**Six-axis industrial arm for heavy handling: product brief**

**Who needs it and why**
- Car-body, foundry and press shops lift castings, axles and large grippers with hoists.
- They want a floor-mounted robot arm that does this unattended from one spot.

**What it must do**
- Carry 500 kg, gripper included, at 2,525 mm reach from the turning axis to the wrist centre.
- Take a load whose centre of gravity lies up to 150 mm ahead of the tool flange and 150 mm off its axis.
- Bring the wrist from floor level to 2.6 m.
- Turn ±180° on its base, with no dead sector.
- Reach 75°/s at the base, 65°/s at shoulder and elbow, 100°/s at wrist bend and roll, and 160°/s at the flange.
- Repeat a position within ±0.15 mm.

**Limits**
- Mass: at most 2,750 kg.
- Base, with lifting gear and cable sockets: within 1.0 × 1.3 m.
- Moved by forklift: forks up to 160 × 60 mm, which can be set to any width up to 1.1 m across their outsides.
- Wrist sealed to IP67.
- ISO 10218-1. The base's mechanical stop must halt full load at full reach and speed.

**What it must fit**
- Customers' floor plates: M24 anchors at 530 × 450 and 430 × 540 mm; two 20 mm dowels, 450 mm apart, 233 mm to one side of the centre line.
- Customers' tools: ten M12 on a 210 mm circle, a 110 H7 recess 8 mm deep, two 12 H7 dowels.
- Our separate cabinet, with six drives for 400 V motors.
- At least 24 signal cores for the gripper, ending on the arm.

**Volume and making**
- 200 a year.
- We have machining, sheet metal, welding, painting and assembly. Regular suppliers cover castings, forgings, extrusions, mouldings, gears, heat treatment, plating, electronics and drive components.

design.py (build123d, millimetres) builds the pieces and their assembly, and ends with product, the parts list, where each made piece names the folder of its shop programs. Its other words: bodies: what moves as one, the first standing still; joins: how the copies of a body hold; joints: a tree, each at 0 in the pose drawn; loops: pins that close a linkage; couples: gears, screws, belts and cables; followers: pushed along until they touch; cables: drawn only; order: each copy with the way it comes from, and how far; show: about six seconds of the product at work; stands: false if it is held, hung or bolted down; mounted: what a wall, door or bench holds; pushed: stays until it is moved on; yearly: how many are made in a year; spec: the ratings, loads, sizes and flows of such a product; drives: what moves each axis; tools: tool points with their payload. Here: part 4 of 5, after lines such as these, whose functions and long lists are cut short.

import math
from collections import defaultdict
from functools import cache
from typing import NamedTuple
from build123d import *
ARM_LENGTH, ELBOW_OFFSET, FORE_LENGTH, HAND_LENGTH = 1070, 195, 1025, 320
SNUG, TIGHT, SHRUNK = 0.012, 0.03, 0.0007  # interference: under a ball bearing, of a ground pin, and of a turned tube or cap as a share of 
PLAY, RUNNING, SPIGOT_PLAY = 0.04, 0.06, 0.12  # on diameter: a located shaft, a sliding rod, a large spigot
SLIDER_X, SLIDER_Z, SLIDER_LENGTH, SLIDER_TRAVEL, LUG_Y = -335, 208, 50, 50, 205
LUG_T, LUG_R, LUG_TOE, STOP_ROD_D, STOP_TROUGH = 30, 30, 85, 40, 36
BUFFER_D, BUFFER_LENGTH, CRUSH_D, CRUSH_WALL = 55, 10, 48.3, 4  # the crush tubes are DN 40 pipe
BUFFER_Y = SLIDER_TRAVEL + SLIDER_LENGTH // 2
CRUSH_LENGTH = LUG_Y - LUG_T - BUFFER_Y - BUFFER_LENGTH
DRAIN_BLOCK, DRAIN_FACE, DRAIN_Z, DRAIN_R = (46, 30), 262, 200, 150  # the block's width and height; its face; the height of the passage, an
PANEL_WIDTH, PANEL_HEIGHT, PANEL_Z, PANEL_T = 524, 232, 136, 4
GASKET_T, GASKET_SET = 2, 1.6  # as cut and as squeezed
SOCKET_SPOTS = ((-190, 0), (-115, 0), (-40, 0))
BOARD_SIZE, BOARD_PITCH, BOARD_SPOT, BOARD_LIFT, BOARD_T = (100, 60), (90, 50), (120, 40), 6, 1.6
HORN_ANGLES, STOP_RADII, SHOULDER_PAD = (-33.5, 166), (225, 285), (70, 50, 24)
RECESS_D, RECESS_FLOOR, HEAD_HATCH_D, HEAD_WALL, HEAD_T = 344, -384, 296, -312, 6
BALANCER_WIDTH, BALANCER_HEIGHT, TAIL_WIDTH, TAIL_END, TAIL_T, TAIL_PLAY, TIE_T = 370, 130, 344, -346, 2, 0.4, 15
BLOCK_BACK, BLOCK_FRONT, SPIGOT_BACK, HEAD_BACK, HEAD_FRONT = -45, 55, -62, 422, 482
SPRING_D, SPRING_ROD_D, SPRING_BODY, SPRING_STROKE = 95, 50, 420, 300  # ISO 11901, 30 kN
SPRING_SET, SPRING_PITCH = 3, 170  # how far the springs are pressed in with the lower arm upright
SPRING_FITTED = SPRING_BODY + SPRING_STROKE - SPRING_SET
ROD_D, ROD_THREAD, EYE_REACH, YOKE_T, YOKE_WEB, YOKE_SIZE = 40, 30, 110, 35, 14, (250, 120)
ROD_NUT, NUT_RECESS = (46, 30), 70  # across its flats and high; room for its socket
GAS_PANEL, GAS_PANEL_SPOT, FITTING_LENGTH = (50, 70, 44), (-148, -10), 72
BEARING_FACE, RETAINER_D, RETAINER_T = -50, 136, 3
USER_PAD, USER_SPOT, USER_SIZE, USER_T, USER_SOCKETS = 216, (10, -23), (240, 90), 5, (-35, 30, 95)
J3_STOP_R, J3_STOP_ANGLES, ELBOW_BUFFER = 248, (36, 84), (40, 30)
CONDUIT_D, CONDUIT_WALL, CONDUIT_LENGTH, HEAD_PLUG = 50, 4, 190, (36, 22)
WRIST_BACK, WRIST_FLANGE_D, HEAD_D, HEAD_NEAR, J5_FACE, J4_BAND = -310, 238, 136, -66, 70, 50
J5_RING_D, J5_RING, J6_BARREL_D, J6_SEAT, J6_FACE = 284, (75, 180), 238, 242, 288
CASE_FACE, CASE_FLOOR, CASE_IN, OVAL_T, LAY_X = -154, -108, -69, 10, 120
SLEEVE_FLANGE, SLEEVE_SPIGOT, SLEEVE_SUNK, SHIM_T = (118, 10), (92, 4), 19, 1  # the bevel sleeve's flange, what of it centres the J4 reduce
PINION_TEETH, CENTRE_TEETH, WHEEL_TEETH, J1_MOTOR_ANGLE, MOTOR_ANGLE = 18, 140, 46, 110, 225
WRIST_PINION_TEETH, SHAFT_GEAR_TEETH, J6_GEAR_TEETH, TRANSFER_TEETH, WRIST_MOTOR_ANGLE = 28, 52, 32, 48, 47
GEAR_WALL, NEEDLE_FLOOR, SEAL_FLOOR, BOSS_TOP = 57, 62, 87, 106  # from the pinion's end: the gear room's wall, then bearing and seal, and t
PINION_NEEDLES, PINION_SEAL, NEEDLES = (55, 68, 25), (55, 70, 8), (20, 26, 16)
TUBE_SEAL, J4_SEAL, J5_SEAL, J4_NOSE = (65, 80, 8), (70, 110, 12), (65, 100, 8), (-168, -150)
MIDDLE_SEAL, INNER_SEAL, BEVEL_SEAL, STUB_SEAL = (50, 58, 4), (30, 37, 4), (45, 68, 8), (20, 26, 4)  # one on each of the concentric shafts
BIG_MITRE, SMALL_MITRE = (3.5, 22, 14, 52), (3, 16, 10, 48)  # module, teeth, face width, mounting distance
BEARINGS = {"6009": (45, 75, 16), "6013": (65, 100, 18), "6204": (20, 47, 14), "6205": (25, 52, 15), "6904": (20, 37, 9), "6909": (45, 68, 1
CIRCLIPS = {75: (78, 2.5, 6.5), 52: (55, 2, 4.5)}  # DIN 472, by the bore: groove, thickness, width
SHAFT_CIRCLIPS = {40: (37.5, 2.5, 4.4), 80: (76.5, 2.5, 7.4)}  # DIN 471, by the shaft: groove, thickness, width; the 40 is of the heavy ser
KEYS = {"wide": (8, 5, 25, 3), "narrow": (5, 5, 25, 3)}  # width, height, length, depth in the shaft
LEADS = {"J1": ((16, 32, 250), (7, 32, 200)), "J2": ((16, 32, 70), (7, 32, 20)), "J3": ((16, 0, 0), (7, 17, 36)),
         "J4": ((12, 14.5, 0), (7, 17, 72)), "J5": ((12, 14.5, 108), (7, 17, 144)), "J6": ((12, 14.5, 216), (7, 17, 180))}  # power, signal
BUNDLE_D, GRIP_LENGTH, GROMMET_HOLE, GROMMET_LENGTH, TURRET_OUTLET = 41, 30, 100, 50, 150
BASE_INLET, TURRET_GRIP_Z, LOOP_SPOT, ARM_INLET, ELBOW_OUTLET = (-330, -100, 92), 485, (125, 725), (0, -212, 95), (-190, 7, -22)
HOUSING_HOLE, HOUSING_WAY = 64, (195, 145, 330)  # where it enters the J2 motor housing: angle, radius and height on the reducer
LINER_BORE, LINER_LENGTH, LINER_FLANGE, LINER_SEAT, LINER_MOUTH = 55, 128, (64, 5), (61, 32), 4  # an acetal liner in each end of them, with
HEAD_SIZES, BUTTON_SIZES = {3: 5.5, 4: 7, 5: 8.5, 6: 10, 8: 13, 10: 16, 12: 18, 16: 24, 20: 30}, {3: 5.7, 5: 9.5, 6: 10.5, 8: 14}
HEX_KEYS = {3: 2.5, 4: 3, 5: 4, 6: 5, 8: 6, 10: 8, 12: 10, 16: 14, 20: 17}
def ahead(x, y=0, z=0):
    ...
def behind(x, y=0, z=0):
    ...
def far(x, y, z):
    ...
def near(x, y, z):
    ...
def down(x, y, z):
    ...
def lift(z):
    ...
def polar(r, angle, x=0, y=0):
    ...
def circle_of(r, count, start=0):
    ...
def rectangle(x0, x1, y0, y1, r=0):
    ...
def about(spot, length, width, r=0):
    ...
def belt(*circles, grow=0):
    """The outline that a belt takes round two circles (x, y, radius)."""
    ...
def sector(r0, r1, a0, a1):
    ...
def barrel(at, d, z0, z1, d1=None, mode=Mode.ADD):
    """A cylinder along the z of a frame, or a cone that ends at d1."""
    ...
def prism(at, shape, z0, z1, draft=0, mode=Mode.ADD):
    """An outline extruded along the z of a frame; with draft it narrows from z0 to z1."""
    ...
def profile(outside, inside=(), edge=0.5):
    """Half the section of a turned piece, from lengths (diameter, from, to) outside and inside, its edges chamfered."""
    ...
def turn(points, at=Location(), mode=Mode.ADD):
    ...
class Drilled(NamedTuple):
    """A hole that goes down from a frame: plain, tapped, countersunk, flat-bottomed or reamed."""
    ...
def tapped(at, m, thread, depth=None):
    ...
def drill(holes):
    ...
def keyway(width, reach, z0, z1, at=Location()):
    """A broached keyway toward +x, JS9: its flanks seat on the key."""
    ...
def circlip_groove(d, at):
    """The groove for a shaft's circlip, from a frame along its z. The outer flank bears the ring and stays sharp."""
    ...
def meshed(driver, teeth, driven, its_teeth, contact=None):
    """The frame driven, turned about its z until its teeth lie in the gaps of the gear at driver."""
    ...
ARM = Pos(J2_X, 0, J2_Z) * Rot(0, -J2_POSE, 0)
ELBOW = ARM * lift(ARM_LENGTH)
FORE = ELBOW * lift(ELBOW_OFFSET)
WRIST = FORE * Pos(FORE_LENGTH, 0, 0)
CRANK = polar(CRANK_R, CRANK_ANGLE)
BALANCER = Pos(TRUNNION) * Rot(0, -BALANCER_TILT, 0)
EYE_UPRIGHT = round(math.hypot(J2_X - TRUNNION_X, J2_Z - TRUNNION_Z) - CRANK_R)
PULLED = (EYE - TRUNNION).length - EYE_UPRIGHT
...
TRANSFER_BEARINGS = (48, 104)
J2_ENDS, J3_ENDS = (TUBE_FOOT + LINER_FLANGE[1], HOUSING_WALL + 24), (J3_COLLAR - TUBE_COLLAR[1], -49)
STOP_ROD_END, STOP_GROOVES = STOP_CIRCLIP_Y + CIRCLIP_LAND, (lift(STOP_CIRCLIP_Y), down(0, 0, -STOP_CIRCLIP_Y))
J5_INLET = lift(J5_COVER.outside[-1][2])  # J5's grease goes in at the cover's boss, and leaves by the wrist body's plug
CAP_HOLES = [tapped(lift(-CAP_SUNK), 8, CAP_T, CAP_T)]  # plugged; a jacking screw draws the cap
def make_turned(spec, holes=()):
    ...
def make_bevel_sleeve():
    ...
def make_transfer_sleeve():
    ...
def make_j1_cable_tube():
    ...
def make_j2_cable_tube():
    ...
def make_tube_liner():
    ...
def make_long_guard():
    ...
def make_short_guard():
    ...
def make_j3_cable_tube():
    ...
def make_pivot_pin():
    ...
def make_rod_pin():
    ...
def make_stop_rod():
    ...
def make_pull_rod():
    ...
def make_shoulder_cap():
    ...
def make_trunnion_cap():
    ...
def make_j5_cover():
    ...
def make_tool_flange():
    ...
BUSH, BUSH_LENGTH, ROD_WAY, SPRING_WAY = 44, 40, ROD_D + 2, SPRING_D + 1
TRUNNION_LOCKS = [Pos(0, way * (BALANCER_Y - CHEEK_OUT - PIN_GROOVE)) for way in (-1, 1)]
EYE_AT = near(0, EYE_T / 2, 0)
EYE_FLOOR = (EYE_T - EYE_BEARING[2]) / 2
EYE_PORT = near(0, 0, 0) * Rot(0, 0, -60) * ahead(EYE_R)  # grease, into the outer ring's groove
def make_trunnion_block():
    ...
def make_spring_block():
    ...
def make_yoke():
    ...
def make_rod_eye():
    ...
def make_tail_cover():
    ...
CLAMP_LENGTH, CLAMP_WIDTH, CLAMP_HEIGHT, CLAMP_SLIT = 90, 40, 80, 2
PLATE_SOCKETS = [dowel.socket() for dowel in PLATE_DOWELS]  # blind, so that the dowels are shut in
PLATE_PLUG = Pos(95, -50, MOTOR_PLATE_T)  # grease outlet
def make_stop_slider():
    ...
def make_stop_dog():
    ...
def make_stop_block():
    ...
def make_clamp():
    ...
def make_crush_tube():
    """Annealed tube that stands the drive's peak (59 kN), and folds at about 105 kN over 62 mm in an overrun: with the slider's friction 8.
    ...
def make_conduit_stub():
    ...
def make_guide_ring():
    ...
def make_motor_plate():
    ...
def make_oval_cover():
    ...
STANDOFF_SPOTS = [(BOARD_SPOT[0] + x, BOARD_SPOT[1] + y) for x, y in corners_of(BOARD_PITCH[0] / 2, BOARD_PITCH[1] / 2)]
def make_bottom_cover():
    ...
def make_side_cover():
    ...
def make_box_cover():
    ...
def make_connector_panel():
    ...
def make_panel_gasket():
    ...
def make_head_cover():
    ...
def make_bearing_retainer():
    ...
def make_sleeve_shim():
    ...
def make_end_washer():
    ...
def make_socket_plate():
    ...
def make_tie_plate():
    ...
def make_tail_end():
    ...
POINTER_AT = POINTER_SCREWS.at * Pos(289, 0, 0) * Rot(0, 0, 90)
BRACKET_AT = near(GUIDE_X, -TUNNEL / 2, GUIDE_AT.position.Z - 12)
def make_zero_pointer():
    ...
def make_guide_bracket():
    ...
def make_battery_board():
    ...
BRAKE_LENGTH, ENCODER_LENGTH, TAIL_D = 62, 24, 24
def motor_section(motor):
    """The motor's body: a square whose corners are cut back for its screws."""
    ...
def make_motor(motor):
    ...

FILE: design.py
def centre_holes(motor):
    """The wrist motors' shafts have a tapped centre hole, DIN 332 DS M10."""
    return END_SCREW.tapped() if motor.side == WRIST_MOTOR.side else []


def make_rotor(motor):
    end, (d, length) = motor.length - BRAKE_LENGTH - ENCODER_LENGTH, motor.shaft
    with BuildPart() as rotor:
        turn(profile(((d - PLAY / 2, -length, -motor.shoulder[1]), (motor.shoulder[0], -motor.shoulder[1], 20.1), (motor.side / 2, 20.1, end - 20.1), (TAIL_D, end - 20.1, motor.length - 14))))
        prism(HERE, rectangle(0, d / 2 + 3, -motor.key / 2, motor.key / 2), 3 - length, -8)  # key DIN 6885, h9
        if centre_holes(motor):
            drill(centre_holes(motor))
    return rotor.part


def make_brake(motor):
    half = motor.side / 2
    with BuildPart() as brake:
        prism(HERE, motor_section(motor), 0, BRAKE_LENGTH)
        with PolarLocations(half, 4), GridLocations(0, half / 3, 1, 3):
            Box(8, half / 9, BRAKE_LENGTH - 8, align=(Align.CENTER, Align.CENTER, Align.MIN), mode=Mode.SUBTRACT)
        prism(HERE, rectangle(half - 5, half + 22, -26, 26), 2, BRAKE_LENGTH - 10)
        prism(HERE, rectangle(half + 20, half + TERMINAL_BOX, -34, 34, 6), -24, BRAKE_LENGTH - 4)
        for y, d in PLUGS.values():
            barrel(Pos(half + PLUG_REACH, y), d, -PLUG_REACH, 0)  # keyed plugs
        barrel(HERE, TAIL_D + 0.1, 0, BRAKE_LENGTH, mode=Mode.SUBTRACT)
    return brake.part


def make_encoder(motor):
    half = motor.side / 2
    with BuildPart() as encoder:
        prism(HERE, motor_section(motor), 0, ENCODER_LENGTH - 10)
        barrel(HERE, half * 1.3, 0, ENCODER_LENGTH)
        barrel(HERE, TAIL_D + 0.1, 0, ENCODER_LENGTH - 12, mode=Mode.SUBTRACT)
    return encoder.part


class Unit(NamedTuple):
    """The holes in a reducer's case and carrier, the spigot of its carrier, and its input with that one's key (width, reach, from, to)."""

    sizes: Reducer
    case_holes: list
    carrier_holes: list
    spigot: tuple
    shaft: Turned
    key: tuple
    kg: tuple  # case, carrier, input


def grease_way(size, x, y=0):
    return Drilled(Pos(x, y, size.length), PORT_D, size.length + 10)


def sockets(k, *axes):
    return [DOWELS[axis][k].socket() for axis in axes]


UNITS = {
    "J1": Unit(J1_UNIT, J1_CASE.tapped(33) + sockets(1, "J1"), [*J1_CARRIER.clear(), *sockets(0, "J1"), grease_way(J1_UNIT, 0, DRAIN_R)], (),
               Turned(((159.9, 20, CENTRE_GEAR[0]), (150 + 2 * TIGHT, *CENTRE_GEAR)), ((120, 20, CENTRE_GEAR[1]),)), (20, 78.7, CENTRE_GEAR[0], CENTRE_GEAR[1] - 2), (58, 97, 10)),
    "Arm": Unit(ARM_UNIT, J2_CASE.clear() + J2_HOUSING.tapped() + sockets(1, "J2", "J3"), [*J2_CARRIER.clear(), *J3_CARRIER.tapped(), *sockets(0, "J2"), *(grease_way(ARM_UNIT, *port) for port in (J2_PORT, J3_PORT))], (),
                Turned(((ARM_UNIT.bore_d - 0.1, 20, WHEEL[0]), (WHEEL_BORE + TIGHT, WHEEL[0], ARM_INPUT_END)), ((TUBE_SEAL[0] + 3, 20, ARM_INPUT_END),)), (14, WHEEL_BORE / 2 + 3.7, WHEEL[0], WHEEL[1] - 2), (33, 104, 3)),
    "J4": Unit(J4_UNIT, J4_CASE.clear() + sockets(1, "J4"), [*J4_CARRIER.clear(), *sockets(0, "J4"), grease_way(J4_UNIT, *polar(*J4_PORT))], (SLEEVE_SPIGOT[0] + 0.05, -SLEEVE_SPIGOT[1] - 1), Turned(((84.9, 20, 139),), ((56, 20, 94), (65, 94, 139))), (), (16.5, 19.5, 2)),
    "J5": Unit(J5_UNIT, [Drilled(at, 11, 18) for at in J5_CASE.frames(18)] + sockets(1, "J5"), [*J5_CARRIER.clear(), *sockets(0, "J5"), grease_way(J5_UNIT, J5_PORT)], (100 - PLAY, 7), Turned(((28 + TIGHT, -38, -18), (39.9, -18, 110))), (8, 17, -36, -18), (11.5, 25, 1.2)),
    "J6": Unit(J6_UNIT, J6_CASE.clear() + sockets(1, "J6"), FLANGE_SCREWS.moved(ahead(J6_FACE)).within(J6_AT).tapped() + sockets(0, "J6"), (110 - PLAY, 4),
               Turned(((25.9, 20, 120), (16 + TIGHT, 120, 148))), (5, 10, 120, 146), (4.2, 13.5, 0.4)),
}
RACE = (60, 70)


def make_reducer_case(name):
    unit = UNITS[name]
    size, (f0, f1) = unit.sizes, unit.sizes.flange
    start, end = min(size.start, f0), max(size.length, f1)
    bands = ((size.flange_d - 12, f0, J4_BAND), (size.flange_d, J4_BAND, f1)) if name == "J4" else ((size.flange_d, f0, f1),)
    outside = [row for row in ((size.pilot_d - SPIGOT_PLAY, start, f0), *bands, ((size.rear_d or size.pilot_d) - SPIGOT_PLAY, f1, end)) if row[2] > row[1]]
    bore = size.output_d - SPIGOT_PLAY + 0.1
    with BuildPart() as case:
        turn(profile(outside, ((bore, start, RACE[0] - 0.05), (bore + 4, RACE[0] - 0.05, RACE[1] + 0.05), (bore, RACE[1] + 0.05, end))))
        drill(unit.case_holes)
    return case.part


def make_reducer_carrier(name):
    unit = UNITS[name]
    size, (spigot_d, spigot) = unit.sizes, unit.spigot or (0, 0)
    d, bore = size.output_d - SPIGOT_PLAY, size.bore_d
    outside = (*([(spigot_d, -spigot, 0)] if spigot > 0 else []), (d, 0, RACE[0]), (d + 4, *RACE), (d, RACE[1], size.length))
    inside = (*([(spigot_d, 0, -spigot)] if spigot < 0 else []), (bore, -spigot, RACE[0] - 0.05), (bore + 4.1, RACE[0] - 0.05, RACE[1] + 0.05), (bore, RACE[1] + 0.05, size.length))
    with BuildPart() as carrier:
        turn(profile(outside, inside))
        turn(rectangle(size.ring_d / 2, size.ring_d / 2 + RING_GROOVE[0], 0, RING_GROOVE[1]), mode=Mode.SUBTRACT)
        drill(unit.carrier_holes)
    return carrier.part


def make_reducer_input(name):
    unit = UNITS[name]
    with BuildPart() as shaft:
        turn(unit.shaft.section())
        turn(rectangle(unit.sizes.bore_d / 2 - 1, unit.sizes.bore_d / 2 + 2, *RACE))
        if unit.key:
            width, reach, z0, z1 = unit.key
            prism(HERE, rectangle(reach - 6, reach, -width / 2, width / 2), z0, z1)  # key DIN 6885, h9
        else:
            keyway(*GEARS["J4 gear"].keyway[:2], *unit.shaft.inside[-1][1:])
        if name == "Arm":
            circlip_groove(WHEEL_BORE, WHEEL_GROOVE)
    return shaft.part


def make_ring(size, outer):
    bore, d, width = BEARINGS[size]
    race = bore + 0.32 * (d - bore)
    steps = lambda play: ((race + play, 0, width / 3 - play), (race + play + 2, width / 3 - play, 2 * width / 3 + play), (race + play, 2 * width / 3 + play, width))
    return make_turned(Turned(((d, 0, width),), steps(0.04), 0.3) if outer else Turned(steps(0), ((bore, 0, width),), 0.3))


def make_bush(bore, d, length, tight=2 * TIGHT):
    """A wrapped bush or drawn cup, which is oversize until it is pressed in."""
    return make_turned(Turned(((d + tight, 0, length),), ((bore, 0, length),), 0.3))


def make_grommet(hole, length, axes=()):
    """Rubber, 2% larger than its hole, round the bundle and the cables of these axes."""
    with BuildPart() as grommet:
        turn(profile(((1.02 * hole, -length / 2, length / 2),), ((BUNDLE_D, -length / 2, length / 2),), 1))
        for d, r, angle in (lead for axis in axes for lead in LEADS[axis]):
            barrel(Pos(*polar(r, angle)), d, -length / 2, length / 2, mode=Mode.SUBTRACT)
    return grommet.part


def make_lip_seal(shaft, d, width):
    """Its lip and its open side, at z = 0, look toward the grease. A narrow seal has half the section."""
    k = 1 if width > 4 else 0.5
    with BuildPart() as seal:
        turn([(d / 2 + 0.1, 0), (d / 2 + 0.1, width), (shaft / 2 + 1.5 * k, width), (shaft / 2 - 0.1, 2 * k), (shaft / 2 + 2.5 * k, k), (shaft / 2 + 3.5 * k, width - 2 * k), (d / 2 - 2 * k, width - 2 * k), (d / 2 - 2 * k, 0)])
    return seal.part


def make_o_ring(bore):
    with BuildPart() as ring:
        Torus((bore + RING_CORD) / 2, RING_CORD / 2)
    return ring.part


def make_dowel(d):
    return make_turned(Turned(((d + SNUG, -d, d),), edge=d / 12))


def make_diamond_pin(d):
    land = DIAMOND_LAND[d] / 2
    width = land + d / 2 * math.tan(math.radians(30))
    with BuildPart() as pin:
        turn(profile(((d + SNUG, -d, 0), (d - DIAMOND_PLAY, 0, d)), edge=d / 12))
        for side in (HERE, HALF_TURN):
            prism(side, [(width, 0), (land, -d / 2), (d, -d / 2), (d, d / 2), (land, d / 2)], 0, d, mode=Mode.SUBTRACT)
    return pin.part


def make_circlip(bore):
    d, t, width = CIRCLIPS[bore]
    with BuildPart() as ring:
        prism(HERE, sector(d / 2 - width, d / 2, 20, 340), 0, t)
    return ring.part


def make_shaft_circlip(shaft):
    d, t, width = SHAFT_CIRCLIPS[shaft]
    with BuildPart() as ring:
        prism(HERE, sector(d / 2, d / 2 + width, 10, 350), 0, t)
    return ring.part


def make_rod_nut():
    across, height = ROD_NUT
    with BuildPart() as nut:
        prism(HERE, hexagon(across), 0, height - 7)
        barrel(HERE, across - 2, 0, height)
        barrel(HERE, ROD_THREAD, 0, height, mode=Mode.SUBTRACT)
    return nut.part


def make_key(kind):
    width, height, length, _ = KEYS[kind]
    with BuildPart() as key:
        prism(HERE, Key(kind, 0, 0).shape(tight=0), 0, height)
    return key.part


def hexagon(across):
    return circle_of(across / math.sqrt(3), 6)


def make_screw(head, m, length):
    key = HEX_KEYS[m]
    with BuildPart() as screw:
        if head == "ISO4762":
            top = m
            turn(profile(((m, -length, 0), (HEAD_SIZES[m], 0, top)), edge=m / 16))
        elif head == "ISO10642":
            top, key = 0, 0.65 * m
            turn([(0, -length), (m / 2, -length), (m / 2, -0.62 * m), (1.12 * m, 0), (0, 0)])
        elif head == "ISO7380":
            top, key, r = 0.55 * m, 0.65 * m, BUTTON_SIZES[m] / 2
            turn([(0, -length), (m / 2, -length), (m / 2, 0), (r, 0), (r, 0.62 * top, 0.3 * m), (0.42 * m, top), (0, top)])
        else:
            top, key = 0, m / 2
            turn(profile(((m, -length, 0),), edge=0.6))
        prism(HERE, hexagon(key), top - 0.4 * m, top, mode=Mode.SUBTRACT)
    return screw.part


def make_washer():
    return make_turned(Turned(((18, 0, WASHER_SCREW.grip),), ((6.4, 0, WASHER_SCREW.grip),), 0))


def make_lock_washer():
    return make_turned(Turned(((11, 0, LOCK_WASHER_T),), ((6.4, 0, LOCK_WASHER_T),), 0))


TERMINAL_D, TERMINAL_MOUTH = 6.7, behind(-17, 0, 3.4)


def make_earth_lug():
    with BuildPart() as lug:
        prism(HERE, belt((0, 0, 5.5), (-11, 0, 2)), 0, TERMINAL_T)
        barrel(TERMINAL_MOUTH, TERMINAL_D, -8, 0)
        barrel(TERMINAL_MOUTH, TERMINAL_D - 2 * TERMINAL_T, -8, 0, mode=Mode.SUBTRACT)
        barrel(HERE, 6.5, 0, TERMINAL_T, mode=Mode.SUBTRACT)
    return lug.part


def make_standoff():
    return make_turned(Turned(((4.2, 0, BOARD_LIFT + PANEL_T),), ((3, 0, BOARD_LIFT + PANEL_T),), 0))


def make_heavy_connector():
    with BuildPart() as housing:
        prism(HERE, about((0, 0), 44, 140, 3), 0, SOCKET_SCREWS.grip)
        prism(HERE, about((0, 0), 43, 119, 4), 0, 29)
        prism(HERE, about((0, 0), 34, 111, 2), -18, 0)
        prism(HERE, about((0, 0), 35, 111, 2), 16, 29, mode=Mode.SUBTRACT)
        for side in (-1, 1):
            prism(HERE, about((side * 24, 0), 5, 100, 2), 12, 34)
        drill(SOCKET_SCREWS.within(SOCKET_SCREWS.at).clear())
    return housing.part


def make_user_socket():
    return make_turned(Turned(((20, -8, 0), (30, 0, 6), (23, 6, 24)), ((17, 12, 24),)))


def make_blanking_plug():
    return make_turned(Turned(((32, -8, 0), (46, 0, 22)), ((26, 12, 22),), 1))


def make_buffer():
    return make_turned(Turned(((BUFFER_D, 0, BUFFER_LENGTH),), ((STOP_ROD_D - 0.6, 0, BUFFER_LENGTH),), 1))


def make_shoulder_pad():
    with BuildPart() as pad:
        prism(HERE, about((0, 0), *SHOULDER_PAD[:2], 3), 0, SHOULDER_PAD[2])
        drill(PAD_SCREWS.clear())
    return pad.part


def make_elbow_pad():
    return make_turned(Turned(((10, -14, 0), (ELBOW_BUFFER[0], 0, ELBOW_BUFFER[1])), edge=1))


SPRING_HOLES, PISTON_HOLES = [*SPRING_SCREWS.tapped(), tapped(HERE, 10, 11)], [tapped(down(0, 0, -SPRING_FITTED), YOKE_SCREWS.m, 14)]


def make_gas_spring():
    mouth = 40 - SPRING_BODY
    return make_turned(Turned(((SPRING_D, -SPRING_BODY, 0),), ((SPRING_ROD_D + 0.06, -SPRING_BODY, mouth), (60.1, mouth, mouth + 25 + SPRING_STROKE)), 1), SPRING_HOLES)


def make_gas_fitting():
    return make_turned(Turned(((10, -8, 0), (18, 0, FITTING_LENGTH))))


def make_gas_panel():
    width, height, t = GAS_PANEL
    with BuildPart() as panel:
        prism(HERE, about((0, 0), width, height, 2), 0, t)
        barrel(far(0, height / 2, t / 2), 40, 0, 18)  # gauge
        barrel(near(0, -height / 2, t / 2), 12, 0, 14)  # charging valve
        drill(GAS_PANEL_SCREWS.clear())
    return panel.part


def make_gas_spring_rod():
    piston = 40 + SPRING_SET - SPRING_BODY
    return make_turned(Turned(((SPRING_ROD_D, -SPRING_FITTED, piston), (60, piston, piston + 25))), PISTON_HOLES)


# ======================================================================== Every copy, its body, its joins and the order of assembly

PLACES, BODIES, JOINS, ORDER, SCREW_SIZES = defaultdict(list), defaultdict(list), [], [], {}

def copy_of(piece, body, place, *holders, how="press"):
    PLACES[piece].append(place)
    name = f"{piece}-{len(PLACES[piece])}"
    BODIES[body].append(name)
    JOINS.extend([name, holder, how] for holder in holders)
    return name


def way_of(place):
    return [round(v, 6) for v in place.z_axis.direction]


def spot_of(place):
    return [round(v, 3) for v in place.position]


def put(names, place=HERE, travel=0):
    """A step: the copies come from the z side of a frame, from the opposite side if travel is negative."""
    return {"put": names, **({"from": [v * math.copysign(1, travel) for v in way_of(place)], "travel": abs(travel)} if travel else {})}


def fit(piece, body, place, travel=0, *holders, along=None, how="press"):
    return put([copy_of(piece, body, place, *holders, how=how)], along or place, travel)


def screw(screws, place, body):
    kind = {"ISO4762": "Screw", "ISO10642": "Countersunk screw", "ISO7380": "Button screw"}[screws.head]
    piece = f"{kind} M{screws.m}x{screws.length}"
    SCREW_SIZES[piece] = screws.head, screws.m, screws.length
    return put([copy_of(piece, body, place * at) for at in screws.frames(screws.grip)], place * screws.at, screws.length + screws.sunk + 5)


def screw_from_side(screws, place, body):
    """Screws on a circle that are brought in radially before they go down their holes."""
    step = screw(screws, place, body)
    out = [(at.position - (place * screws.at).position).normalized() * 160 for at in screws.moved(place).frames()]
    return [{"put": [name], "path": [[v * step["travel"] for v in step["from"]], [round(v, 3) for v in way]]} for name, way in zip(step["put"], out)]


def bracket_screws(place, hand):
    """They are brought in beside the bracket, under its overhang."""
    step, (x, y, _) = screw(BRACKET_SCREWS[hand], place, "base"), place.position
    return [{"put": [name], "path": [[0, 0, step["travel"]], [-math.copysign(85, x), 0, 0], [0, math.copysign(400, y), 0]]} for name in step["put"]]


def dowel(pin, place, body, holder):
    return fit(f"{'Diamond pin' if pin.diamond else 'Dowel'} {pin.d}", body, place * pin.at, 2 * pin.d, holder)


def aside(name, steps, place, travel):
    """A group that is built on the bench, and the step that puts it in."""
    ORDER.append({"group": name, "steps": steps})
    return put([f"@{name}"], place, travel)


def bearing(size, place, travel, shaft_body, shaft, housing_body, housing):
    rings = (f"Bearing {size} inner ring", shaft_body, shaft), (f"Bearing {size} outer ring", housing_body, housing)
    return put([copy_of(piece, body, place, *[holder] * bool(holder)) for piece, body, holder in rings], place, travel)


def key(seat, place, body, shaft):
    return fit(f"{seat.kind.title()} key", body, place * seat.place(), 10, shaft)


def reducer(name, case, carrier, shaft, travel=0):
    """Case, carrier and input of one unit, each as (body, place), and the O-ring in the carrier's face."""
    size = UNITS[name].sizes
    parts = [copy_of(f"{name} reducer {part}", *where) for part, where in (("case", case), ("carrier", carrier), ("input", shaft))]
    return [put(parts, case[1], travel), fit(f"O-ring {size.ring_d}", carrier[0], carrier[1] * lift(RING_GROOVE[1] / 2), -10)]


def motor(axis, kind, spec, body, seat, box, pinion, spun, housing=None, shield=None):
    """A motor with its pinion, which slides into the bearing and seal that its housing has been given; box is the angle of its terminal box."""
    size, rotor, case = "Arm" if spec.side == ARM_MOTOR.side else "Wrist", f"{axis} rotor", seat * Rot(0, 0, box)
    gear = GEARS[pinion if pinion[0] == "J" else pinion.lower()]
    (m, z), reach, length = gear.set_screw, -gear.blank.outside[0][1], 12 if size == "Arm" else 10
    parts = [copy_of(f"{kind} motor", body, case), copy_of(f"{kind} motor rotor", rotor, spun),
             copy_of(f"{kind} motor brake", body, case * lift(spec.length - BRAKE_LENGTH - ENCODER_LENGTH)), copy_of(f"{kind} motor encoder", body, case * lift(spec.length - ENCODER_LENGTH))]
    steps = [put(parts), fit(pinion, rotor, spun, -60), fit(f"Set screw M{m}", rotor, spun * far(0, spec.shaft[0] / 2 - PLAY / 4 + length, z), 20)]
    if axis == "J5":  # nothing else would keep this pinion in mesh
        steps += [fit("End washer", rotor, spun * END_SCREW.at * lift(END_GAP), 45), screw(END_SCREW, spun, rotor) | {"travel": 60}]
    lining = [fit(piece, body, seat * lift(floor - reach), reach, housing) for piece, floor in (("Pinion bearing", NEEDLE_FLOOR), ("Pinion seal", SEAL_FLOOR)) if housing]
    lining += [fit(shield, body, seat, reach, housing)] if shield else []
    MOTORS[axis] = parts[0], parts[1], steps[1]["put"][0], spun, case * Pos(spec.side / 2 + PLUG_REACH, 0, spec.length - BRAKE_LENGTH - ENCODER_LENGTH - PLUG_REACH)
    return [*lining, aside(f"{axis} motor", steps, seat, reach + 10), screw(MOTOR_SCREWS[spec.side], seat, body)]


def pivot(spec, cap_piece, body, holder, lock):
    place, _, drift = spec
    steps = [fit("Pivot pin", body, place, 0, holder)]
    steps.append(bearing("BS2-2210", place * lift(-PIVOT_SHOULDER), -100, body, steps[0]["put"][0], "turret", None if drift else "Turret-1"))
    return [aside(steps[0]["put"][0].lower(), steps, place, PIVOT_END + 5), fit("Set screw M10", body, lock * lift(PIN_NECK[0] / 2 + LOCK_SCREW[1]), 70),
            fit(cap_piece, "turret", place, 25, "Turret-1"), fit("Set screw M8", "turret", place * CAP_HOLES[0].at, 20)]


def circlip(gear, body, holder):
    spec = GEARS[gear]
    return fit(f"Circlip {spec.circlip}", body, SHAFTS * lift(spec.groove()[1] + 0.1), -90, holder, how="snap")


def shaft_circlip(d, body, groove, shaft):
    return fit(f"Shaft circlip {d}", body, groove * lift(0.1), 20, shaft, how="snap")


def clamp(colour, place, tube, body, offset):
    block = fit(f"{colour} clamp", body, place, 0)
    held = fit(tube, body, place * near(0, offset, CLAMP_HEIGHT / 2), 130, block["put"][0], how="clamp")
    return [aside(tube.lower(), [block, held], place, 90), screw(CLAMP_SCREWS, place, body)]


def cable_tube(piece, place, ends, travel):
    tube = fit(piece, "lower arm", place)
    liners = [fit("Tube liner", "lower arm", place * at, LINER_LENGTH + 5, tube["put"][0]) for at in (down(0, 0, ends[0]), lift(ends[1]))]
    JOINS.append([tube["put"][0], "Lower arm-1", "press"])
    return aside(piece, [tube, *liners], place, travel)


def grease_plug(place, body):
    return fit("Grease plug", body, place, 20)


def then(*steps):
    ORDER.extend(steps)


MOTORS = {}

# The metal joints of the gear rooms that have no O-ring get liquid gasket, and the rooms are filled with grease; neither is drawn

# ---- Base and J1
STOP_AT = near(SLIDER_X, 0, SLIDER_Z)
BUFFERS = [side(SLIDER_X, way * BUFFER_Y, SLIDER_Z) for side, way in ((near, -1), (far, 1))]
then(fit("Base", "base", HERE),
     fit("Stop slider", "stop slider", STOP_AT * lift(-SLIDER_LENGTH / 2), 150, along=HERE),
     put([copy_of("Crush tube", "base", at * lift(BUFFER_LENGTH + CRUSH_LENGTH / 2)) for at in BUFFERS], HERE, 150),
     put([copy_of("Stop buffer", "base", at, "Stop rod-1") for at in BUFFERS], HERE, 150), fit("Drain plug", "base", DRAIN_AT, 25),
     fit("Stop rod", "base", STOP_AT, 2 * STOP_ROD_END), *(shaft_circlip(STOP_ROD_D, "base", STOP_AT * at, "Stop rod-1") for at in STOP_GROOVES),
     *(fit("Set screw M6", "base", at * lift((STOP_ROD_D - RUNNING) / 2 + 10), 20) for at in ROD_SCREWS),
     fit("J1 cable tube", "base", HERE, 160, "Base-1"), fit("Base grommet", "base", ahead(*BASE_INLET), -220, "Base-1"), dowel(DOWELS["J1"][0], J1_AT, "base", "Base-1"),
     fit("Lock washer", "base", EARTH_AT, 130), fit("Earth lug", "base", EARTH_AT * lift(LOCK_WASHER_T), 130), screw(EARTH_SCREW, EARTH_AT, "base") | {"travel": 130})
then(aside("J1 reducer", [*reducer("J1", ("turret", J1_AT), ("base", J1_AT), ("J1 input", J1_AT)), fit("Centre gear", "J1 input", J1_AT, 40, "J1 reducer input-1")], HERE, 260),
     screw(J1_CARRIER, J1_AT, "base") | {"travel": 250})
then(aside("turret", [
    fit("Turret", "turret", HERE), fit("J1 tube seal", "turret", lift(434), -120, "Turret-1"),
    dowel(DOWELS["J1"][1], J1_AT, "turret", "Turret-1"), dowel(DOWELS["J2"][1], J2_AT, "turret", "Turret-1"), *(dowel(pin, DOG_SCREWS.at, "turret", "Turret-1") for pin in DOG_DOWELS),
    *(fit("Set screw M8", "turret", at * lift(-1), 20) for at, _ in PIVOT_PORTS),
    fit("Stop dog", "turret", DOG_SCREWS.at, 20), screw(DOG_SCREWS, HERE, "turret"), fit("Zero pointer", "turret", POINTER_AT, 20), screw(POINTER_SCREWS, HERE, "turret"),
    *(step for at in HORNS for step in (fit("Shoulder pad", "turret", at, 20), screw(PAD_SCREWS, at, "turret"))), *(grease_plug(at, "turret") for at in TURRET_PLUGS)], HERE, 240), screw(J1_CASE, J1_AT, "turret"))
then(fit("Turret grommet", "turret", lift(TURRET_GRIP_Z), 45, "Turret-1"), *clamp("Black", LOOP_CLAMP_AT, "Loop sleeve", "turret", 0))
then(*motor("J1", "J1", J1_MOTOR, "turret", J1_MOTOR_AT, 0, "Long pinion", meshed(J1_AT, CENTRE_TEETH, J1_MOTOR_AT, PINION_TEETH), "Turret-1"))

# ---- J2 and the balancer
SLID = BALANCER * Pos(PULLED, 0, 0)
ROD_PIN_AT = ARM * near(CRANK[0], 0, CRANK[1])
ROD_EYE_AT = SLID * Pos(EYE_UPRIGHT, 0, 0)
J2_OUTPUT, J3 = ARM * far(0, J2_FACE, 0), ELBOW * J3_AT
ROD_EYE = aside("rod eye", [fit("Rod eye", "pull rod", ROD_EYE_AT), bearing("BS2-2212", ROD_EYE_AT * EYE_AT * lift(EYE_FLOOR), 60, "lower arm", "Rod pin-1", "pull rod", "Rod eye-1"),
                            fit("Set screw M8", "pull rod", ROD_EYE_AT * EYE_PORT * lift(-1), 20)], ARM, -200)
then(aside("lower arm", [
    fit("Lower arm", "lower arm", ARM), fit("Harness grommet", "lower arm", ARM * Pos(*ARM_INLET), -360, "Lower arm-1"), ROD_EYE, fit("Rod pin", "lower arm", ROD_PIN_AT, 270), screw(PIN_SCREW, ARM, "lower arm"),
    *(grease_plug(ARM * at, "lower arm") for at in ARM_PLUGS.values()), dowel(DOWELS["J2"][0], J2_OUTPUT, "lower arm", "Lower arm-1"), dowel(DOWELS["J3"][0], J3, "lower arm", "Lower arm-1"),
    *(dowel(pin, ARM * STOP_SCREWS.at, "lower arm", "Lower arm-1") for pin in STOP_DOWELS), fit("Stop block", "lower arm", ARM * STOP_SCREWS.at, 30), screw(STOP_SCREWS, ARM, "lower arm")], HERE, 600))
then(cable_tube("J2 cable tube", J2_OUTPUT, J2_ENDS, 200),
     aside("J2 reducer", [*reducer("Arm", ("turret", J2_AT), ("lower arm", J2_OUTPUT), ("J2 input", J2_AT)), fit("Wheel", "J2 input", J2_AT, 40, "Arm reducer input-1"),
                          shaft_circlip(WHEEL_BORE, "J2 input", J2_AT * WHEEL_GROOVE, "Arm reducer input-1")], J2_AT, 260),
     screw(J2_CASE, J2_AT, "turret"), screw(J2_CARRIER, J2_OUTPUT, "lower arm"), fit(f"O-ring {ARM_UNIT.rear_d}", "turret", J2_AT * lift(HOUSING_FACE + RING_GROOVE[1] / 2), 120))
then(aside("J2 housing", [
    fit("J2 motor housing", "turret", J2_AT), fit("Tube seal", "turret", J2_AT * lift(HOUSING_WALL + 2), -100, "J2 motor housing-1"),
    fit("Housing grommet", "turret", J2_AT * HOUSING_INLET, 70, "J2 motor housing-1"), *(grease_plug(J2_AT * at, "turret") for at in (*HOUSING_PLUGS, HOUSING_LOCK * lift(-3)))], J2_AT, 120), screw(J2_HOUSING, J2_AT, "turret"))
then(*motor("J2", "Arm", ARM_MOTOR, "turret", J2_AT * J2_MOTOR_AT, 180, "Long pinion", meshed(J2_AT, WHEEL_TEETH, J2_AT * J2_MOTOR_AT, PINION_TEETH), "J2 motor housing-1", "Long guard"))
then(*pivot(PIVOTS[0], "Shoulder cap", "lower arm", "Lower arm-1", ARM * HUB_LOCK))
# The pull rod is screwed home in its eye by its flats. The balancer, its springs empty, slides on over it, and the nut clamps the yoke on the rod's shoulder, which keeps the rod from turning.
then(fit("Pull rod", "pull rod", SLID * ahead(0), -60), aside("balancer", [
    fit("Trunnion block", "balancer", BALANCER), fit("Rod bush", "balancer", BALANCER * ahead(BLOCK_FRONT - BUSH_LENGTH), 50, "Trunnion block-1"),
    *(put([copy_of("Gas spring", "balancer", BALANCER * at), copy_of("Gas spring rod", "pull rod", SLID * at)], BALANCER * at, 380) for at in SPRINGS),
    fit("Spring block", "balancer", BALANCER, 30, along=BALANCER * ahead(0)), fit("Rod bush", "balancer", BALANCER * ahead(HEAD_FRONT - BUSH_LENGTH), 50, "Spring block-1"),
    *(step for at in SPRINGS for step in (screw(SPRING_SCREWS, BALANCER * at, "balancer"), fit("Gas fitting", "balancer", BALANCER * at, 80))),
    fit("Gas panel", "balancer", BALANCER * GAS_PANEL_AT, 20), screw(GAS_PANEL_SCREWS, BALANCER * GAS_PANEL_AT, "balancer"),
    *(step for at in TIES for step in (fit("Tie plate", "balancer", BALANCER * at, 20), screw(TIE_SCREWS, BALANCER * at, "balancer"))),
    fit("Yoke", "pull rod", SLID * YOKE_SCREWS.at, 20), screw(YOKE_SCREWS, SLID, "pull rod")], BALANCER * behind(0), 1100))
for spec, lock in zip(PIVOTS[1:], TRUNNION_LOCKS):
    then(*pivot(spec, "Trunnion cap", "balancer", "Trunnion block-1", BALANCER * lock))
then(fit("Rod nut", "pull rod", SLID * YOKE_SCREWS.at * lift(YOKE_WEB), 50),
     aside("tail", [fit("Tail cover", "balancer", BALANCER), fit("Tail end", "balancer", BALANCER * ahead(TAIL_END), -20, "Tail cover-1", how="weld")], BALANCER * behind(0), 330),
     *(screw(screws, BALANCER, "balancer") | {"travel": 200} for screws in TAIL_SCREWS))

# ---- J3
J3_UNIT = aside("J3 reducer", [*reducer("Arm", ("forearm", J3), ("lower arm", J3), ("J3 input", J3)), fit("Wheel", "J3 input", J3, 40, "Arm reducer input-2"),
                               shaft_circlip(WHEEL_BORE, "J3 input", J3 * WHEEL_GROOVE, "Arm reducer input-2")], J3, -130)
then(aside("elbow", [
    fit("Elbow housing", "forearm", ELBOW), fit("Tube seal", "forearm", ELBOW * ELBOW_NEAR[2].at * down(0, 0, TUBE_SEAL[2]), -160, "Elbow housing-1"),
    dowel(DOWELS["J3"][1], J3, "forearm", "Elbow housing-1"), dowel(FOREARM_DOWEL, ELBOW * FOREARM_AT, "forearm", "Elbow housing-1"), fit("Needle bearing", "forearm", ELBOW * NOSE_SEAT.at, 170, "Elbow housing-1"), J3_UNIT, screw(J3_CASE, J3, "forearm"),
    *(fit("Elbow pad", "forearm", ELBOW * at, 20) for at in J3_PADS),
    *(grease_plug(ELBOW * at, "forearm") for at in ELBOW_PLUGS.values()), put([copy_of("Set screw M8", "forearm", ELBOW * at) for at in BULKHEAD_PLUGS], ELBOW * RETAINER_AT, 150),
    fit("Harness grommet", "forearm", ELBOW * behind(*ELBOW_OUTLET), 55, "Elbow housing-1")], J3, 130),
     screw(J3_CARRIER, J3, "lower arm"), cable_tube("J3 cable tube", ELBOW * far(0, 0, 0), J3_ENDS, -420))
then(*motor("J3", "Arm", ARM_MOTOR, "forearm", ELBOW * J3_MOTOR_AT, 90, "Short pinion", meshed(J3, WHEEL_TEETH, ELBOW * J3_MOTOR_AT, PINION_TEETH), "Elbow housing-1", "Short guard"))
TUBE_AT = ELBOW * FOREARM_AT
then(aside("forearm", [
    fit("Forearm", "forearm", TUBE_AT), fit("J4 seal", "forearm", TUBE_AT * down(0, 0, FORE_WEB[1]), -130, "Forearm-1"), put([copy_of("Set screw M8", "forearm", TUBE_AT * at) for at in WEB_PLUGS], TUBE_AT, 130),
    *(grease_plug(TUBE_AT * at * lift(-2), "forearm") for at in BELL_PLUGS), dowel(DOWELS["J4"][1], WRIST * J4_AT, "forearm", "Forearm-1")], TUBE_AT, 30), *screw_from_side(FOREARM_SCREWS, TUBE_AT, "forearm"))

# ---- The wrist, built on the bench
J4, J5, J6 = WRIST * J4_AT, WRIST * J5_AT, WRIST * J6_AT
BEVEL = WRIST * behind(0)
J5_MITRE = meshed(BEVEL, BIG_MITRE[1], WRIST * far(0, 0, 0), BIG_MITRE[1], (WRIST * Pos(-1, 1, 0)).position)
CROSS = WRIST * TRANSFERS[0]
LAY = meshed(CROSS, TRANSFER_TEETH, WRIST * TRANSFERS[1], TRANSFER_TEETH)
STUB = meshed(CROSS, SMALL_MITRE[1], BEVEL, SMALL_MITRE[1], (WRIST * Pos(-1, -1, 0)).position)
J6_MITRE = meshed(LAY, SMALL_MITRE[1], WRIST * ahead(LAY_X), SMALL_MITRE[1], (WRIST * Pos(LAY_X + 1, -1, 0)).position)


def transfer(body, mitre_body, seat, spun):
    """The bearing beside the gear goes into the sleeve first; a tube through the sleeve backs its inner ring while the gear's shaft is pressed in."""
    gear, sleeve = fit("Transfer gear", body, spun, 110), fit("Transfer sleeve", "hand", seat)
    shaft = gear["put"][0]
    outer, inner = (bearing("6204", seat * lift(z), travel, body, shaft, "hand", sleeve["put"][0]) for z, travel in zip(TRANSFER_BEARINGS[::-1], (20, -100)))
    steps = [sleeve, outer, gear, inner, key(MITRE_KEY, spun, body, shaft), fit("Small mitre", mitre_body, spun, -40)]
    nose = spun * down(0, 0, SMALL_MITRE_SECTION[0][1])
    steps += [fit("Washer", body, nose, 20), screw(WASHER_SCREW, nose, body)]
    return [aside(body, steps, seat, 150), screw(SLEEVE_SCREWS, seat, "hand") | {"travel": 60}]


STUB_GROUP = aside("stub", [fit("Stub shaft", "stub", STUB), bearing("6904", BEVEL * lift(SMALL_MITRE[3]), -40, "stub", "Stub shaft-1", "bevel shaft", "Bevel shaft-1"),
                            key(MITRE_KEY, STUB, "stub", "Stub shaft-1"), fit("Small mitre", "stub", STUB, -40, "Stub shaft-1")], BEVEL, -400)
# The front bearing goes into the sleeve first; a tube through the sleeve backs its inner ring while the shaft is pressed in.
BEVEL_GROUP = aside("bevel shaft", [
    fit("Bevel sleeve", "wrist", BEVEL), bearing("6909", BEVEL * lift(BEVEL_BEARINGS[0]), -20, "bevel shaft", "Bevel shaft-1", "wrist", "Bevel sleeve-1"), fit("Bevel shaft", "bevel shaft", BEVEL, -310),
    bearing("6909", BEVEL * lift(BEVEL_BEARINGS[1]), 70, "bevel shaft", "Bevel shaft-1", "wrist", "Bevel sleeve-1"), fit("Bevel seal", "wrist", BEVEL * lift(SLEEVE_END - BEVEL_SEAL[2] - 2), 60, "Bevel sleeve-1"),
    fit("Needle bearing", "bevel shaft", BEVEL * lift(STUB_NEEDLES), 30, "Bevel shaft-1"), fit("Stub seal", "bevel shaft", BEVEL * lift(TAIL_REACH - STUB_SEAL[2] - 1), 10, "Bevel shaft-1"),
    STUB_GROUP, key(TAIL_KEY, BEVEL, "bevel shaft", "Bevel shaft-1"), key(STUB_KEY, STUB, "stub", "Stub shaft-1")], BEVEL, 310)
J4_GROUP = aside("J4 reducer", reducer("J4", ("forearm", J4), ("wrist", J4), ("J4 input", J4)), J4, 110)
J5_GROUP = aside("J5 reducer", [*reducer("J5", ("hand", J5), ("wrist", J5), ("J5 input", J5_MITRE * lift(J5_FACE))), fit("Big mitre", "J5 input", J5_MITRE, -30, "J5 reducer input-1")], J5, 170)
J6_GROUP = aside("J6 reducer", [*reducer("J6", ("hand", J6), ("flange", J6), ("J6 input", J6_MITRE * lift(J6_FACE - LAY_X) * Rot(180, 0, 0))), fit("Small mitre", "J6 input", J6_MITRE, -40, "J6 reducer input-1")], J6, -120)
FLANGE_GROUP = aside("tool flange", [fit("Tool flange", "flange", WRIST * ahead(J6_FACE)), dowel(DOWELS["J6"][0], J6, "flange", "Tool flange-1")], J6, -40)
then(aside("wrist", [
    fit("Wrist body", "wrist", WRIST), bearing("16013", WRIST * J5_SEAT.at, 30, "hand", "Transfer sleeve-1", "wrist", "Wrist body-1"),
    fit("J5 seal", "wrist", WRIST * near(0, HEAD_NEAR + J5_SEAL[2], 0), 20, "Wrist body-1"), grease_plug(WRIST * WRIST_PLUG, "wrist"),
    dowel(DOWELS["J4"][0], J4, "wrist", "Wrist body-1"), grease_plug(WRIST * J4_OUTLET, "wrist"), fit("Sleeve shim", "wrist", WRIST * BEVEL_SCREWS.at, 30), BEVEL_GROUP, screw(BEVEL_SCREWS, WRIST, "wrist"),
    J4_GROUP, screw(J4_CARRIER, J4, "wrist"), fit("Tilting housing", "hand", WRIST, 280, along=WRIST * ahead(0)), grease_plug(WRIST * TILT_PLUG, "hand"),
    dowel(DOWELS["J5"][0], J5, "wrist", "Wrist body-1") | {"travel": 130}, *(dowel(DOWELS[axis][1], at, "hand", "Tilting housing-1") for axis, at in (("J5", J5), ("J6", J6))),
    J5_GROUP, screw(J5_CARRIER, J5, "wrist"), fit("J5 cover", "hand", J5, 30), screw(J5_CASE, J5, "hand"), grease_plug(J5 * J5_INLET, "hand"),
    J6_GROUP, screw(J6_CASE, J6, "hand"), FLANGE_GROUP, screw(FLANGE_SCREWS, WRIST * ahead(J6_FACE), "flange"),
    *transfer("cross shaft", "cross mitre", CROSS, CROSS), *transfer("lay shaft", "lay shaft", WRIST * TRANSFERS[1], LAY), fit("Oval cover", "hand", WRIST * OVAL_AT, 20), screw(OVAL_SCREWS, WRIST * OVAL_AT, "hand")], J4, -60),
     *screw_from_side(J4_CASE, J4, "forearm"))

# ---- The three shafts and their motors, from behind. A fitting cap over each slotted end spares the lip that it passes.
# Lip seals close the J4 reducer's room from the shafts and from the mitres' room, and sealed bearings close the spur gears' room, so each keeps its fill.
SHAFTS = FORE * ahead(0)
INNER = STUB * lift(FORE_LENGTH) * Rot(180, 0, 0)

then(aside("outer shaft", [
    fit("Outer shaft", "J4 input", SHAFTS), bearing("6013", SHAFTS * lift(BEARING_FACE), -60, "J4 input", "Outer shaft-1", "forearm", "Elbow housing-1"),
    fit("Middle seal", "J4 input", SHAFTS * down(0, 0, MIDDLE_SEAL_FLOOR + MIDDLE_SEAL[2]), -10, "Outer shaft-1"), *(key(seat, SHAFTS, "J4 input", "Outer shaft-1") for seat in OUTER_KEYS)], SHAFTS, -820),
     fit("Bearing retainer", "forearm", ELBOW * RETAINER_AT, 150), screw(RETAINER_SCREWS, ELBOW * RETAINER_AT, "forearm") | {"travel": 150}, fit("J4 gear", "J4 input", SHAFTS, -150, "Outer shaft-1"))
then(aside("middle shaft", [
    fit("Middle shaft", "middle shaft", SHAFTS), bearing("6009", SHAFTS * lift(-100), -60, "middle shaft", "Middle shaft-1", "J4 input", "J4 gear-1"),
    fit("Inner seal", "middle shaft", SHAFTS * down(0, 0, INNER_SEAL_FLOOR + INNER_SEAL[2]), -120, "Middle shaft-1"), key(MIDDLE_KEY, SHAFTS, "middle shaft", "Middle shaft-1")], SHAFTS, -910), circlip("J4 gear", "J4 input", "J4 gear-1"), fit("J5 gear", "middle shaft", SHAFTS, -100, "Middle shaft-1"))
then(aside("inner shaft", [
    fit("Inner shaft", "inner shaft", INNER), bearing("6205", SHAFTS * lift(-150), -60, "inner shaft", "Inner shaft-1", "middle shaft", "J5 gear-1"),
    key(INNER_KEY, INNER, "inner shaft", "Inner shaft-1")], SHAFTS, -860), circlip("J5 gear", "middle shaft", "J5 gear-1"), fit("J6 gear", "inner shaft", INNER, -40, "Inner shaft-1"))
then(*(dowel(pin, ELBOW * PLATE_AT, "forearm", "Elbow housing-1") for pin in PLATE_DOWELS), fit("Motor plate", "forearm", ELBOW * PLATE_AT, 30), screw(PLATE_SCREWS, ELBOW * PLATE_AT, "forearm"), grease_plug(ELBOW * PLATE_AT * PLATE_PLUG, "forearm"))
for axis, kind, spec, box, gear, teeth in (("J4", "Wrist", WRIST_MOTOR, 90, SHAFTS, SHAFT_GEAR_TEETH), ("J5", "Wrist", WRIST_MOTOR, 90, SHAFTS, SHAFT_GEAR_TEETH), ("J6", "J6", J6_MOTOR, 0, INNER, J6_GEAR_TEETH)):
    seat = ELBOW * PLATE_AT * PLATE_MOTORS[axis]
    then(*motor(axis, kind, spec, "forearm", seat, box, f"{axis} pinion", meshed(gear, teeth, seat, WRIST_PINION_TEETH)))

# ---- Covers, fittings and the connector panel
PANEL = PANEL_AT * lift(GASKET_SET)
BOARD_AT = PANEL * Pos(*BOARD_SPOT, -BOARD_LIFT) * Rot(180, 0, 0)
CONNECTORS = ("Heavy connector", "Modular connector", "Signal connector")
then(fit("Head cover", "lower arm", ARM * HEAD_AT, 90), screw(HEAD_SCREWS, ARM * HEAD_AT, "lower arm"), fit("Blanking plug", "lower arm", ARM * HEAD_AT * Pos(*HEAD_PLUG, HEAD_T), 20),
     *clamp("Black", ARM * CONDUIT_AT, "Conduit stub", "lower arm", 0),
     fit("Guide bracket", "forearm", ELBOW * BRACKET_AT, 20), screw(GUIDE_SCREWS, ELBOW, "forearm"), *clamp("Red", ELBOW * GUIDE_AT, "Guide ring", "forearm", -4),
     fit("Socket plate", "forearm", ELBOW * USER_AT, 20), screw(USER_SCREWS, ELBOW * USER_AT, "forearm"),
     put([copy_of("User socket", "forearm", ELBOW * USER_AT * Pos(x, 0, USER_T)) for x in USER_SOCKETS], ELBOW * USER_AT, 20), fit("Panel gasket", "base", PANEL_AT, 20))
then(aside("panel", [
    fit("Connector panel", "base", PANEL), put([copy_of("Standoff", "base", PANEL * down(*spot, PANEL_T), "Connector panel-1") for spot in STANDOFF_SPOTS], PANEL, 20),
    fit("Battery board", "base", BOARD_AT, 20), screw(BOARD_SCREWS, BOARD_AT, "base"),
    *(step for piece, spot in zip(CONNECTORS, SOCKET_SPOTS) for step in (fit(piece, "base", PANEL * Pos(*spot, PANEL_T), 30), screw(SOCKET_SCREWS, PANEL_AT * Pos(*spot), "base")))], PANEL, 60),
     screw(PANEL_SCREWS, PANEL_AT, "base"), fit("Side cover", "base", SIDE_AT, 20), screw(SIDE_SCREWS, SIDE_AT, "base"), fit("Bottom cover", "base", BOTTOM_AT, 20), screw(BOTTOM_SCREWS, BOTTOM_AT, "base"),
     *(step for at in BOX_COVERS for step in (fit("Box cover", "base", at, 20), screw(BOX_SCREWS, at, "base"))),
     *(step for at, hand in BRACKETS for step in (fit("Fork bracket" if hand > 0 else "Left fork bracket", "base", at, 10), *bracket_screws(at, hand))))


def copies(piece, shape):
    return [place * shape for place in PLACES[piece]]


def screws_of(piece):
    return copies(piece, make_screw(*SCREW_SIZES[piece]))


if __name__ == "__main__":
    assembly = Compound(children=[
        *copies("Base", make_base()),  # Base
        *copies("Stop slider", make_stop_slider()),  # Stop slider
        *copies("Stop rod", make_stop_rod()),  # Stop rod
        *copies("J1 cable tube", make_j1_cable_tube()),  # J1 cable tube
        *copies("Centre gear", make_centre_gear()),  # Centre gear
        *copies("Turret", make_turret()),  # Turret
        *copies("Stop dog", make_stop_dog()),  # Stop dog
        *copies("Zero pointer", make_zero_pointer()),  # Zero pointer
        *copies("Black clamp", make_clamp()),  # Black clamp
        *copies("Long pinion", make_long_pinion()),  # Long pinion
        *copies("Rod eye", make_rod_eye()),  # Rod eye
        *copies("Lower arm", make_lower_arm()),  # Lower arm
        *copies("Rod pin", make_rod_pin()),  # Rod pin
        *copies("Stop block", make_stop_block()),  # Stop block
        *copies("Wheel", make_wheel()),  # Wheel
        *copies("J2 motor housing", make_j2_motor_housing()),  # J2 motor housing
        *copies("Pivot pin", make_pivot_pin()),  # Pivot pin
        *copies("Shoulder cap", make_shoulder_cap()),  # Shoulder cap
        *copies("Tail cover", make_tail_cover()),  # Tail cover
        *copies("Tail end", make_tail_end()),  # Tail end
        *copies("Trunnion block", make_trunnion_block()),  # Trunnion block
        *copies("Spring block", make_spring_block()),  # Spring block
        *copies("Tie plate", make_tie_plate()),  # Tie plate
        *copies("Yoke", make_yoke()),  # Yoke
        *copies("Pull rod", make_pull_rod()),  # Pull rod
        *copies("Trunnion cap", make_trunnion_cap()),  # Trunnion cap
        *copies("Elbow housing", make_elbow_housing()),  # Elbow housing
        *copies("J3 cable tube", make_j3_cable_tube()),  # J3 cable tube
        *copies("Short pinion", make_short_pinion()),  # Short pinion
        *copies("Forearm", make_forearm()),  # Forearm
        *copies("Stub shaft", make_stub_shaft()),  # Stub shaft
        *copies("Small mitre", make_small_mitre()),  # Small mitre
        *copies("Bevel shaft", make_bevel_shaft()),  # Bevel shaft
        *copies("Bevel sleeve", make_bevel_sleeve()),  # Bevel sleeve
        *copies("Big mitre", make_big_mitre()),  # Big mitre
        *copies("Wrist body", make_wrist_body()),  # Wrist body
        *copies("Tilting housing", make_tilting_housing()),  # Tilting housing
        *copies("J5 cover", make_j5_cover()),  # J5 cover
        *copies("Tool flange", make_tool_flange()),  # Tool flange
        *copies("Transfer gear", make_transfer_gear()),  # Transfer gear
        *copies("Transfer sleeve", make_transfer_sleeve()),  # Transfer sleeve
        *copies("Oval cover", make_oval_cover()),  # Oval cover
        *copies("Outer shaft", make_outer_shaft()),  # Outer shaft
        *copies("Bearing retainer", make_bearing_retainer()),  # Bearing retainer
        *copies("J4 gear", make_j4_gear()),  # J4 gear
        *copies("Middle shaft", make_middle_shaft()),  # Middle shaft
        *copies("J5 gear", make_j5_gear()),  # J5 gear
        *copies("Inner shaft", make_inner_shaft()),  # Inner shaft
        *copies("J6 gear", make_j6_gear()),  # J6 gear
        *copies("Motor plate", make_motor_plate()),  # Motor plate
        *copies("J4 pinion", make_j4_pinion()),  # J4 pinion
        *copies("J5 pinion", make_j5_pinion()),  # J5 pinion
        *copies("J6 pinion", make_j6_pinion()),  # J6 pinion
        *copies("Head cover", make_head_cover()),  # Head cover
        *copies("Conduit stub", make_conduit_stub()),  # Conduit stub
        *copies("Guide bracket", make_guide_bracket()),  # Guide bracket
        *copies("Red clamp", make_clamp()),  # Red clamp
        *copies("Guide ring", make_guide_ring()),  # Guide ring
        *copies("Socket plate", make_socket_plate()),  # Socket plate
        *copies("Panel gasket", make_panel_gasket()),  # Panel gasket
        *copies("Connector panel", make_connector_panel()),  # Connector panel
        *copies("Battery board", make_battery_board()),  # Battery board
        *copies("Side cover", make_side_cover()),  # Side cover
        *copies("Bottom cover", make_bottom_cover()),  # Bottom cover
        *copies("Fork bracket", make_fork_bracket()),  # Fork bracket
        *copies("Left fork bracket", make_left_fork_bracket()),  # Left fork bracket
        *copies("Box cover", make_box_cover()),  # Box cover
        *copies("J2 cable tube", make_j2_cable_tube()),  # J2 cable tube
        *copies("Long guard", make_long_guard()),  # Long guard
        *copies("Short guard", make_short_guard()),  # Short guard
        *copies("Tube liner", make_tube_liner()),  # Tube liner
        *copies("Crush tube", make_crush_tube()),  # Crush tube
        *copies("Sleeve shim", make_sleeve_shim()),  # Sleeve shim
        *copies("End washer", make_end_washer()),  # End washer
        *copies("J1 reducer case", make_reducer_case("J1")),  # J1 reducer case
        *copies("J1 reducer carrier", make_reducer_carrier("J1")),  # J1 reducer carrier
        *copies("J1 reducer input", make_reducer_input("J1")),  # J1 reducer input
        *copies("J1 motor", make_motor(J1_MOTOR)),  # J1 motor
        *copies("J1 motor rotor", make_rotor(J1_MOTOR)),  # J1 motor rotor
        *copies("J1 motor brake", make_brake(J1_MOTOR)),  # J1 motor brake
        *copies("J1 motor encoder", make_encoder(J1_MOTOR)),  # J1 motor encoder
        *copies("Arm reducer case", make_reducer_case("Arm")),  # Arm reducer case
        *copies("Arm reducer carrier", make_reducer_carrier("Arm")),  # Arm reducer carrier
        *copies("Arm reducer input", make_reducer_input("Arm")),  # Arm reducer input
        *copies("Arm motor", make_motor(ARM_MOTOR)),  # Arm motor
        *copies("Arm motor rotor", make_rotor(ARM_MOTOR)),  # Arm motor rotor
        *copies("Arm motor brake", make_brake(ARM_MOTOR)),  # Arm motor brake
        *copies("Arm motor encoder", make_encoder(ARM_MOTOR)),  # Arm motor encoder
        *copies("J4 reducer case", make_reducer_case("J4")),  # J4 reducer case
        *copies("J4 reducer carrier", make_reducer_carrier("J4")),  # J4 reducer carrier
        *copies("J4 reducer input", make_reducer_input("J4")),  # J4 reducer input
        *copies("J5 reducer case", make_reducer_case("J5")),  # J5 reducer case
        *copies("J5 reducer carrier", make_reducer_carrier("J5")),  # J5 reducer carrier
        *copies("J5 reducer input", make_reducer_input("J5")),  # J5 reducer input
        *copies("J6 reducer case", make_reducer_case("J6")),  # J6 reducer case
        *copies("J6 reducer carrier", make_reducer_carrier("J6")),  # J6 reducer carrier
        *copies("J6 reducer input", make_reducer_input("J6")),  # J6 reducer input
        *copies("Wrist motor", make_motor(WRIST_MOTOR)),  # Wrist motor
        *copies("Wrist motor rotor", make_rotor(WRIST_MOTOR)),  # Wrist motor rotor
        *copies("Wrist motor brake", make_brake(WRIST_MOTOR)),  # Wrist motor brake
        *copies("Wrist motor encoder", make_encoder(WRIST_MOTOR)),  # Wrist motor encoder
        *copies("J6 motor", make_motor(J6_MOTOR)),  # J6 motor
        *copies("J6 motor rotor", make_rotor(J6_MOTOR)),  # J6 motor rotor
        *copies("J6 motor brake", make_brake(J6_MOTOR)),  # J6 motor brake
        *copies("J6 motor encoder", make_encoder(J6_MOTOR)),  # J6 motor encoder
        *copies("Stop buffer", make_buffer()),  # Stop buffer
        *copies("Set screw M6", make_screw("ISO4026", 6, 10)),  # Set screw M6
        *copies("Base grommet", make_grommet(GROMMET_HOLE, GRIP_LENGTH, ("J1", "J2"))),  # Base grommet
        *copies("Lock washer", make_lock_washer()),  # Lock washer
        *copies("Earth lug", make_earth_lug()),  # Earth lug
        *copies("O-ring 340", make_o_ring(340)),  # O-ring 340
        *copies("J1 tube seal", make_lip_seal(110, 130, 12)),  # J1 tube seal
        *copies("Shoulder pad", make_shoulder_pad()),  # Shoulder pad
        *copies("Grease plug", make_screw("ISO4026", 12, 10)),  # Grease plug
        *copies("Turret grommet", make_grommet(TURRET_OUTLET, GRIP_LENGTH, ("J1", "J2"))),  # Turret grommet
        *copies("Loop sleeve", make_grommet(CONDUIT_D, CLAMP_WIDTH)),  # Loop sleeve
        *copies("Set screw M8", make_screw("ISO4026", 8, 12)),  # Set screw M8
        *copies("Pinion seal", make_lip_seal(*PINION_SEAL)),  # Pinion seal
        *copies("Pinion bearing", make_bush(*PINION_NEEDLES, tight=TIGHT)),  # Pinion bearing
        *copies("Bearing BS2-2212 inner ring", make_ring("BS2-2212", False)),  # Bearing BS2-2212 inner ring
        *copies("Bearing BS2-2212 outer ring", make_ring("BS2-2212", True)),  # Bearing BS2-2212 outer ring
        *copies("Harness grommet", make_grommet(GROMMET_HOLE, GROMMET_LENGTH)),  # Harness grommet
        *copies("Housing grommet", make_grommet(HOUSING_HOLE, GROMMET_LENGTH)),  # Housing grommet
        *copies("O-ring 322", make_o_ring(322)),  # O-ring 322
        *copies("O-ring 364", make_o_ring(364)),  # O-ring 364
        *copies("Bearing BS2-2210 inner ring", make_ring("BS2-2210", False)),  # Bearing BS2-2210 inner ring
        *copies("Bearing BS2-2210 outer ring", make_ring("BS2-2210", True)),  # Bearing BS2-2210 outer ring
        *copies("Rod bush", make_bush(ROD_D, BUSH, BUSH_LENGTH)),  # Rod bush
        *copies("Gas spring", make_gas_spring()),  # Gas spring
        *copies("Gas spring rod", make_gas_spring_rod()),  # Gas spring rod
        *copies("Gas fitting", make_gas_fitting()),  # Gas fitting
        *copies("Gas panel", make_gas_panel()),  # Gas panel
        *copies("Rod nut", make_rod_nut()),  # Rod nut
        *copies("Tube seal", make_lip_seal(*TUBE_SEAL)),  # Tube seal
        *copies("J4 seal", make_lip_seal(*J4_SEAL)),  # J4 seal
        *copies("J5 seal", make_lip_seal(*J5_SEAL)),  # J5 seal
        *copies("Middle seal", make_lip_seal(*MIDDLE_SEAL)),  # Middle seal
        *copies("Inner seal", make_lip_seal(*INNER_SEAL)),  # Inner seal
        *copies("Bevel seal", make_lip_seal(*BEVEL_SEAL)),  # Bevel seal
        *copies("Stub seal", make_lip_seal(*STUB_SEAL)),  # Stub seal
        *copies("Set screw M10", make_screw("ISO4026", *LOCK_SCREW)),  # Set screw M10
        *copies("Drain plug", make_screw("ISO4026", 16, 16)),  # Drain plug
        *copies("Dowel 8", make_dowel(8)),  # Dowel 8
        *copies("Dowel 16", make_dowel(16)),  # Dowel 16
        *copies("Diamond pin 8", make_diamond_pin(8)),  # Diamond pin 8
        *copies("Diamond pin 12", make_diamond_pin(12)),  # Diamond pin 12
        *copies("Diamond pin 16", make_diamond_pin(16)),  # Diamond pin 16
        *copies("Circlip 52", make_circlip(52)),  # Circlip 52
        *copies("Circlip 75", make_circlip(75)),  # Circlip 75
        *copies("Shaft circlip 40", make_shaft_circlip(40)),  # Shaft circlip 40
        *copies("Shaft circlip 80", make_shaft_circlip(80)),  # Shaft circlip 80
        *copies("Elbow pad", make_elbow_pad()),  # Elbow pad
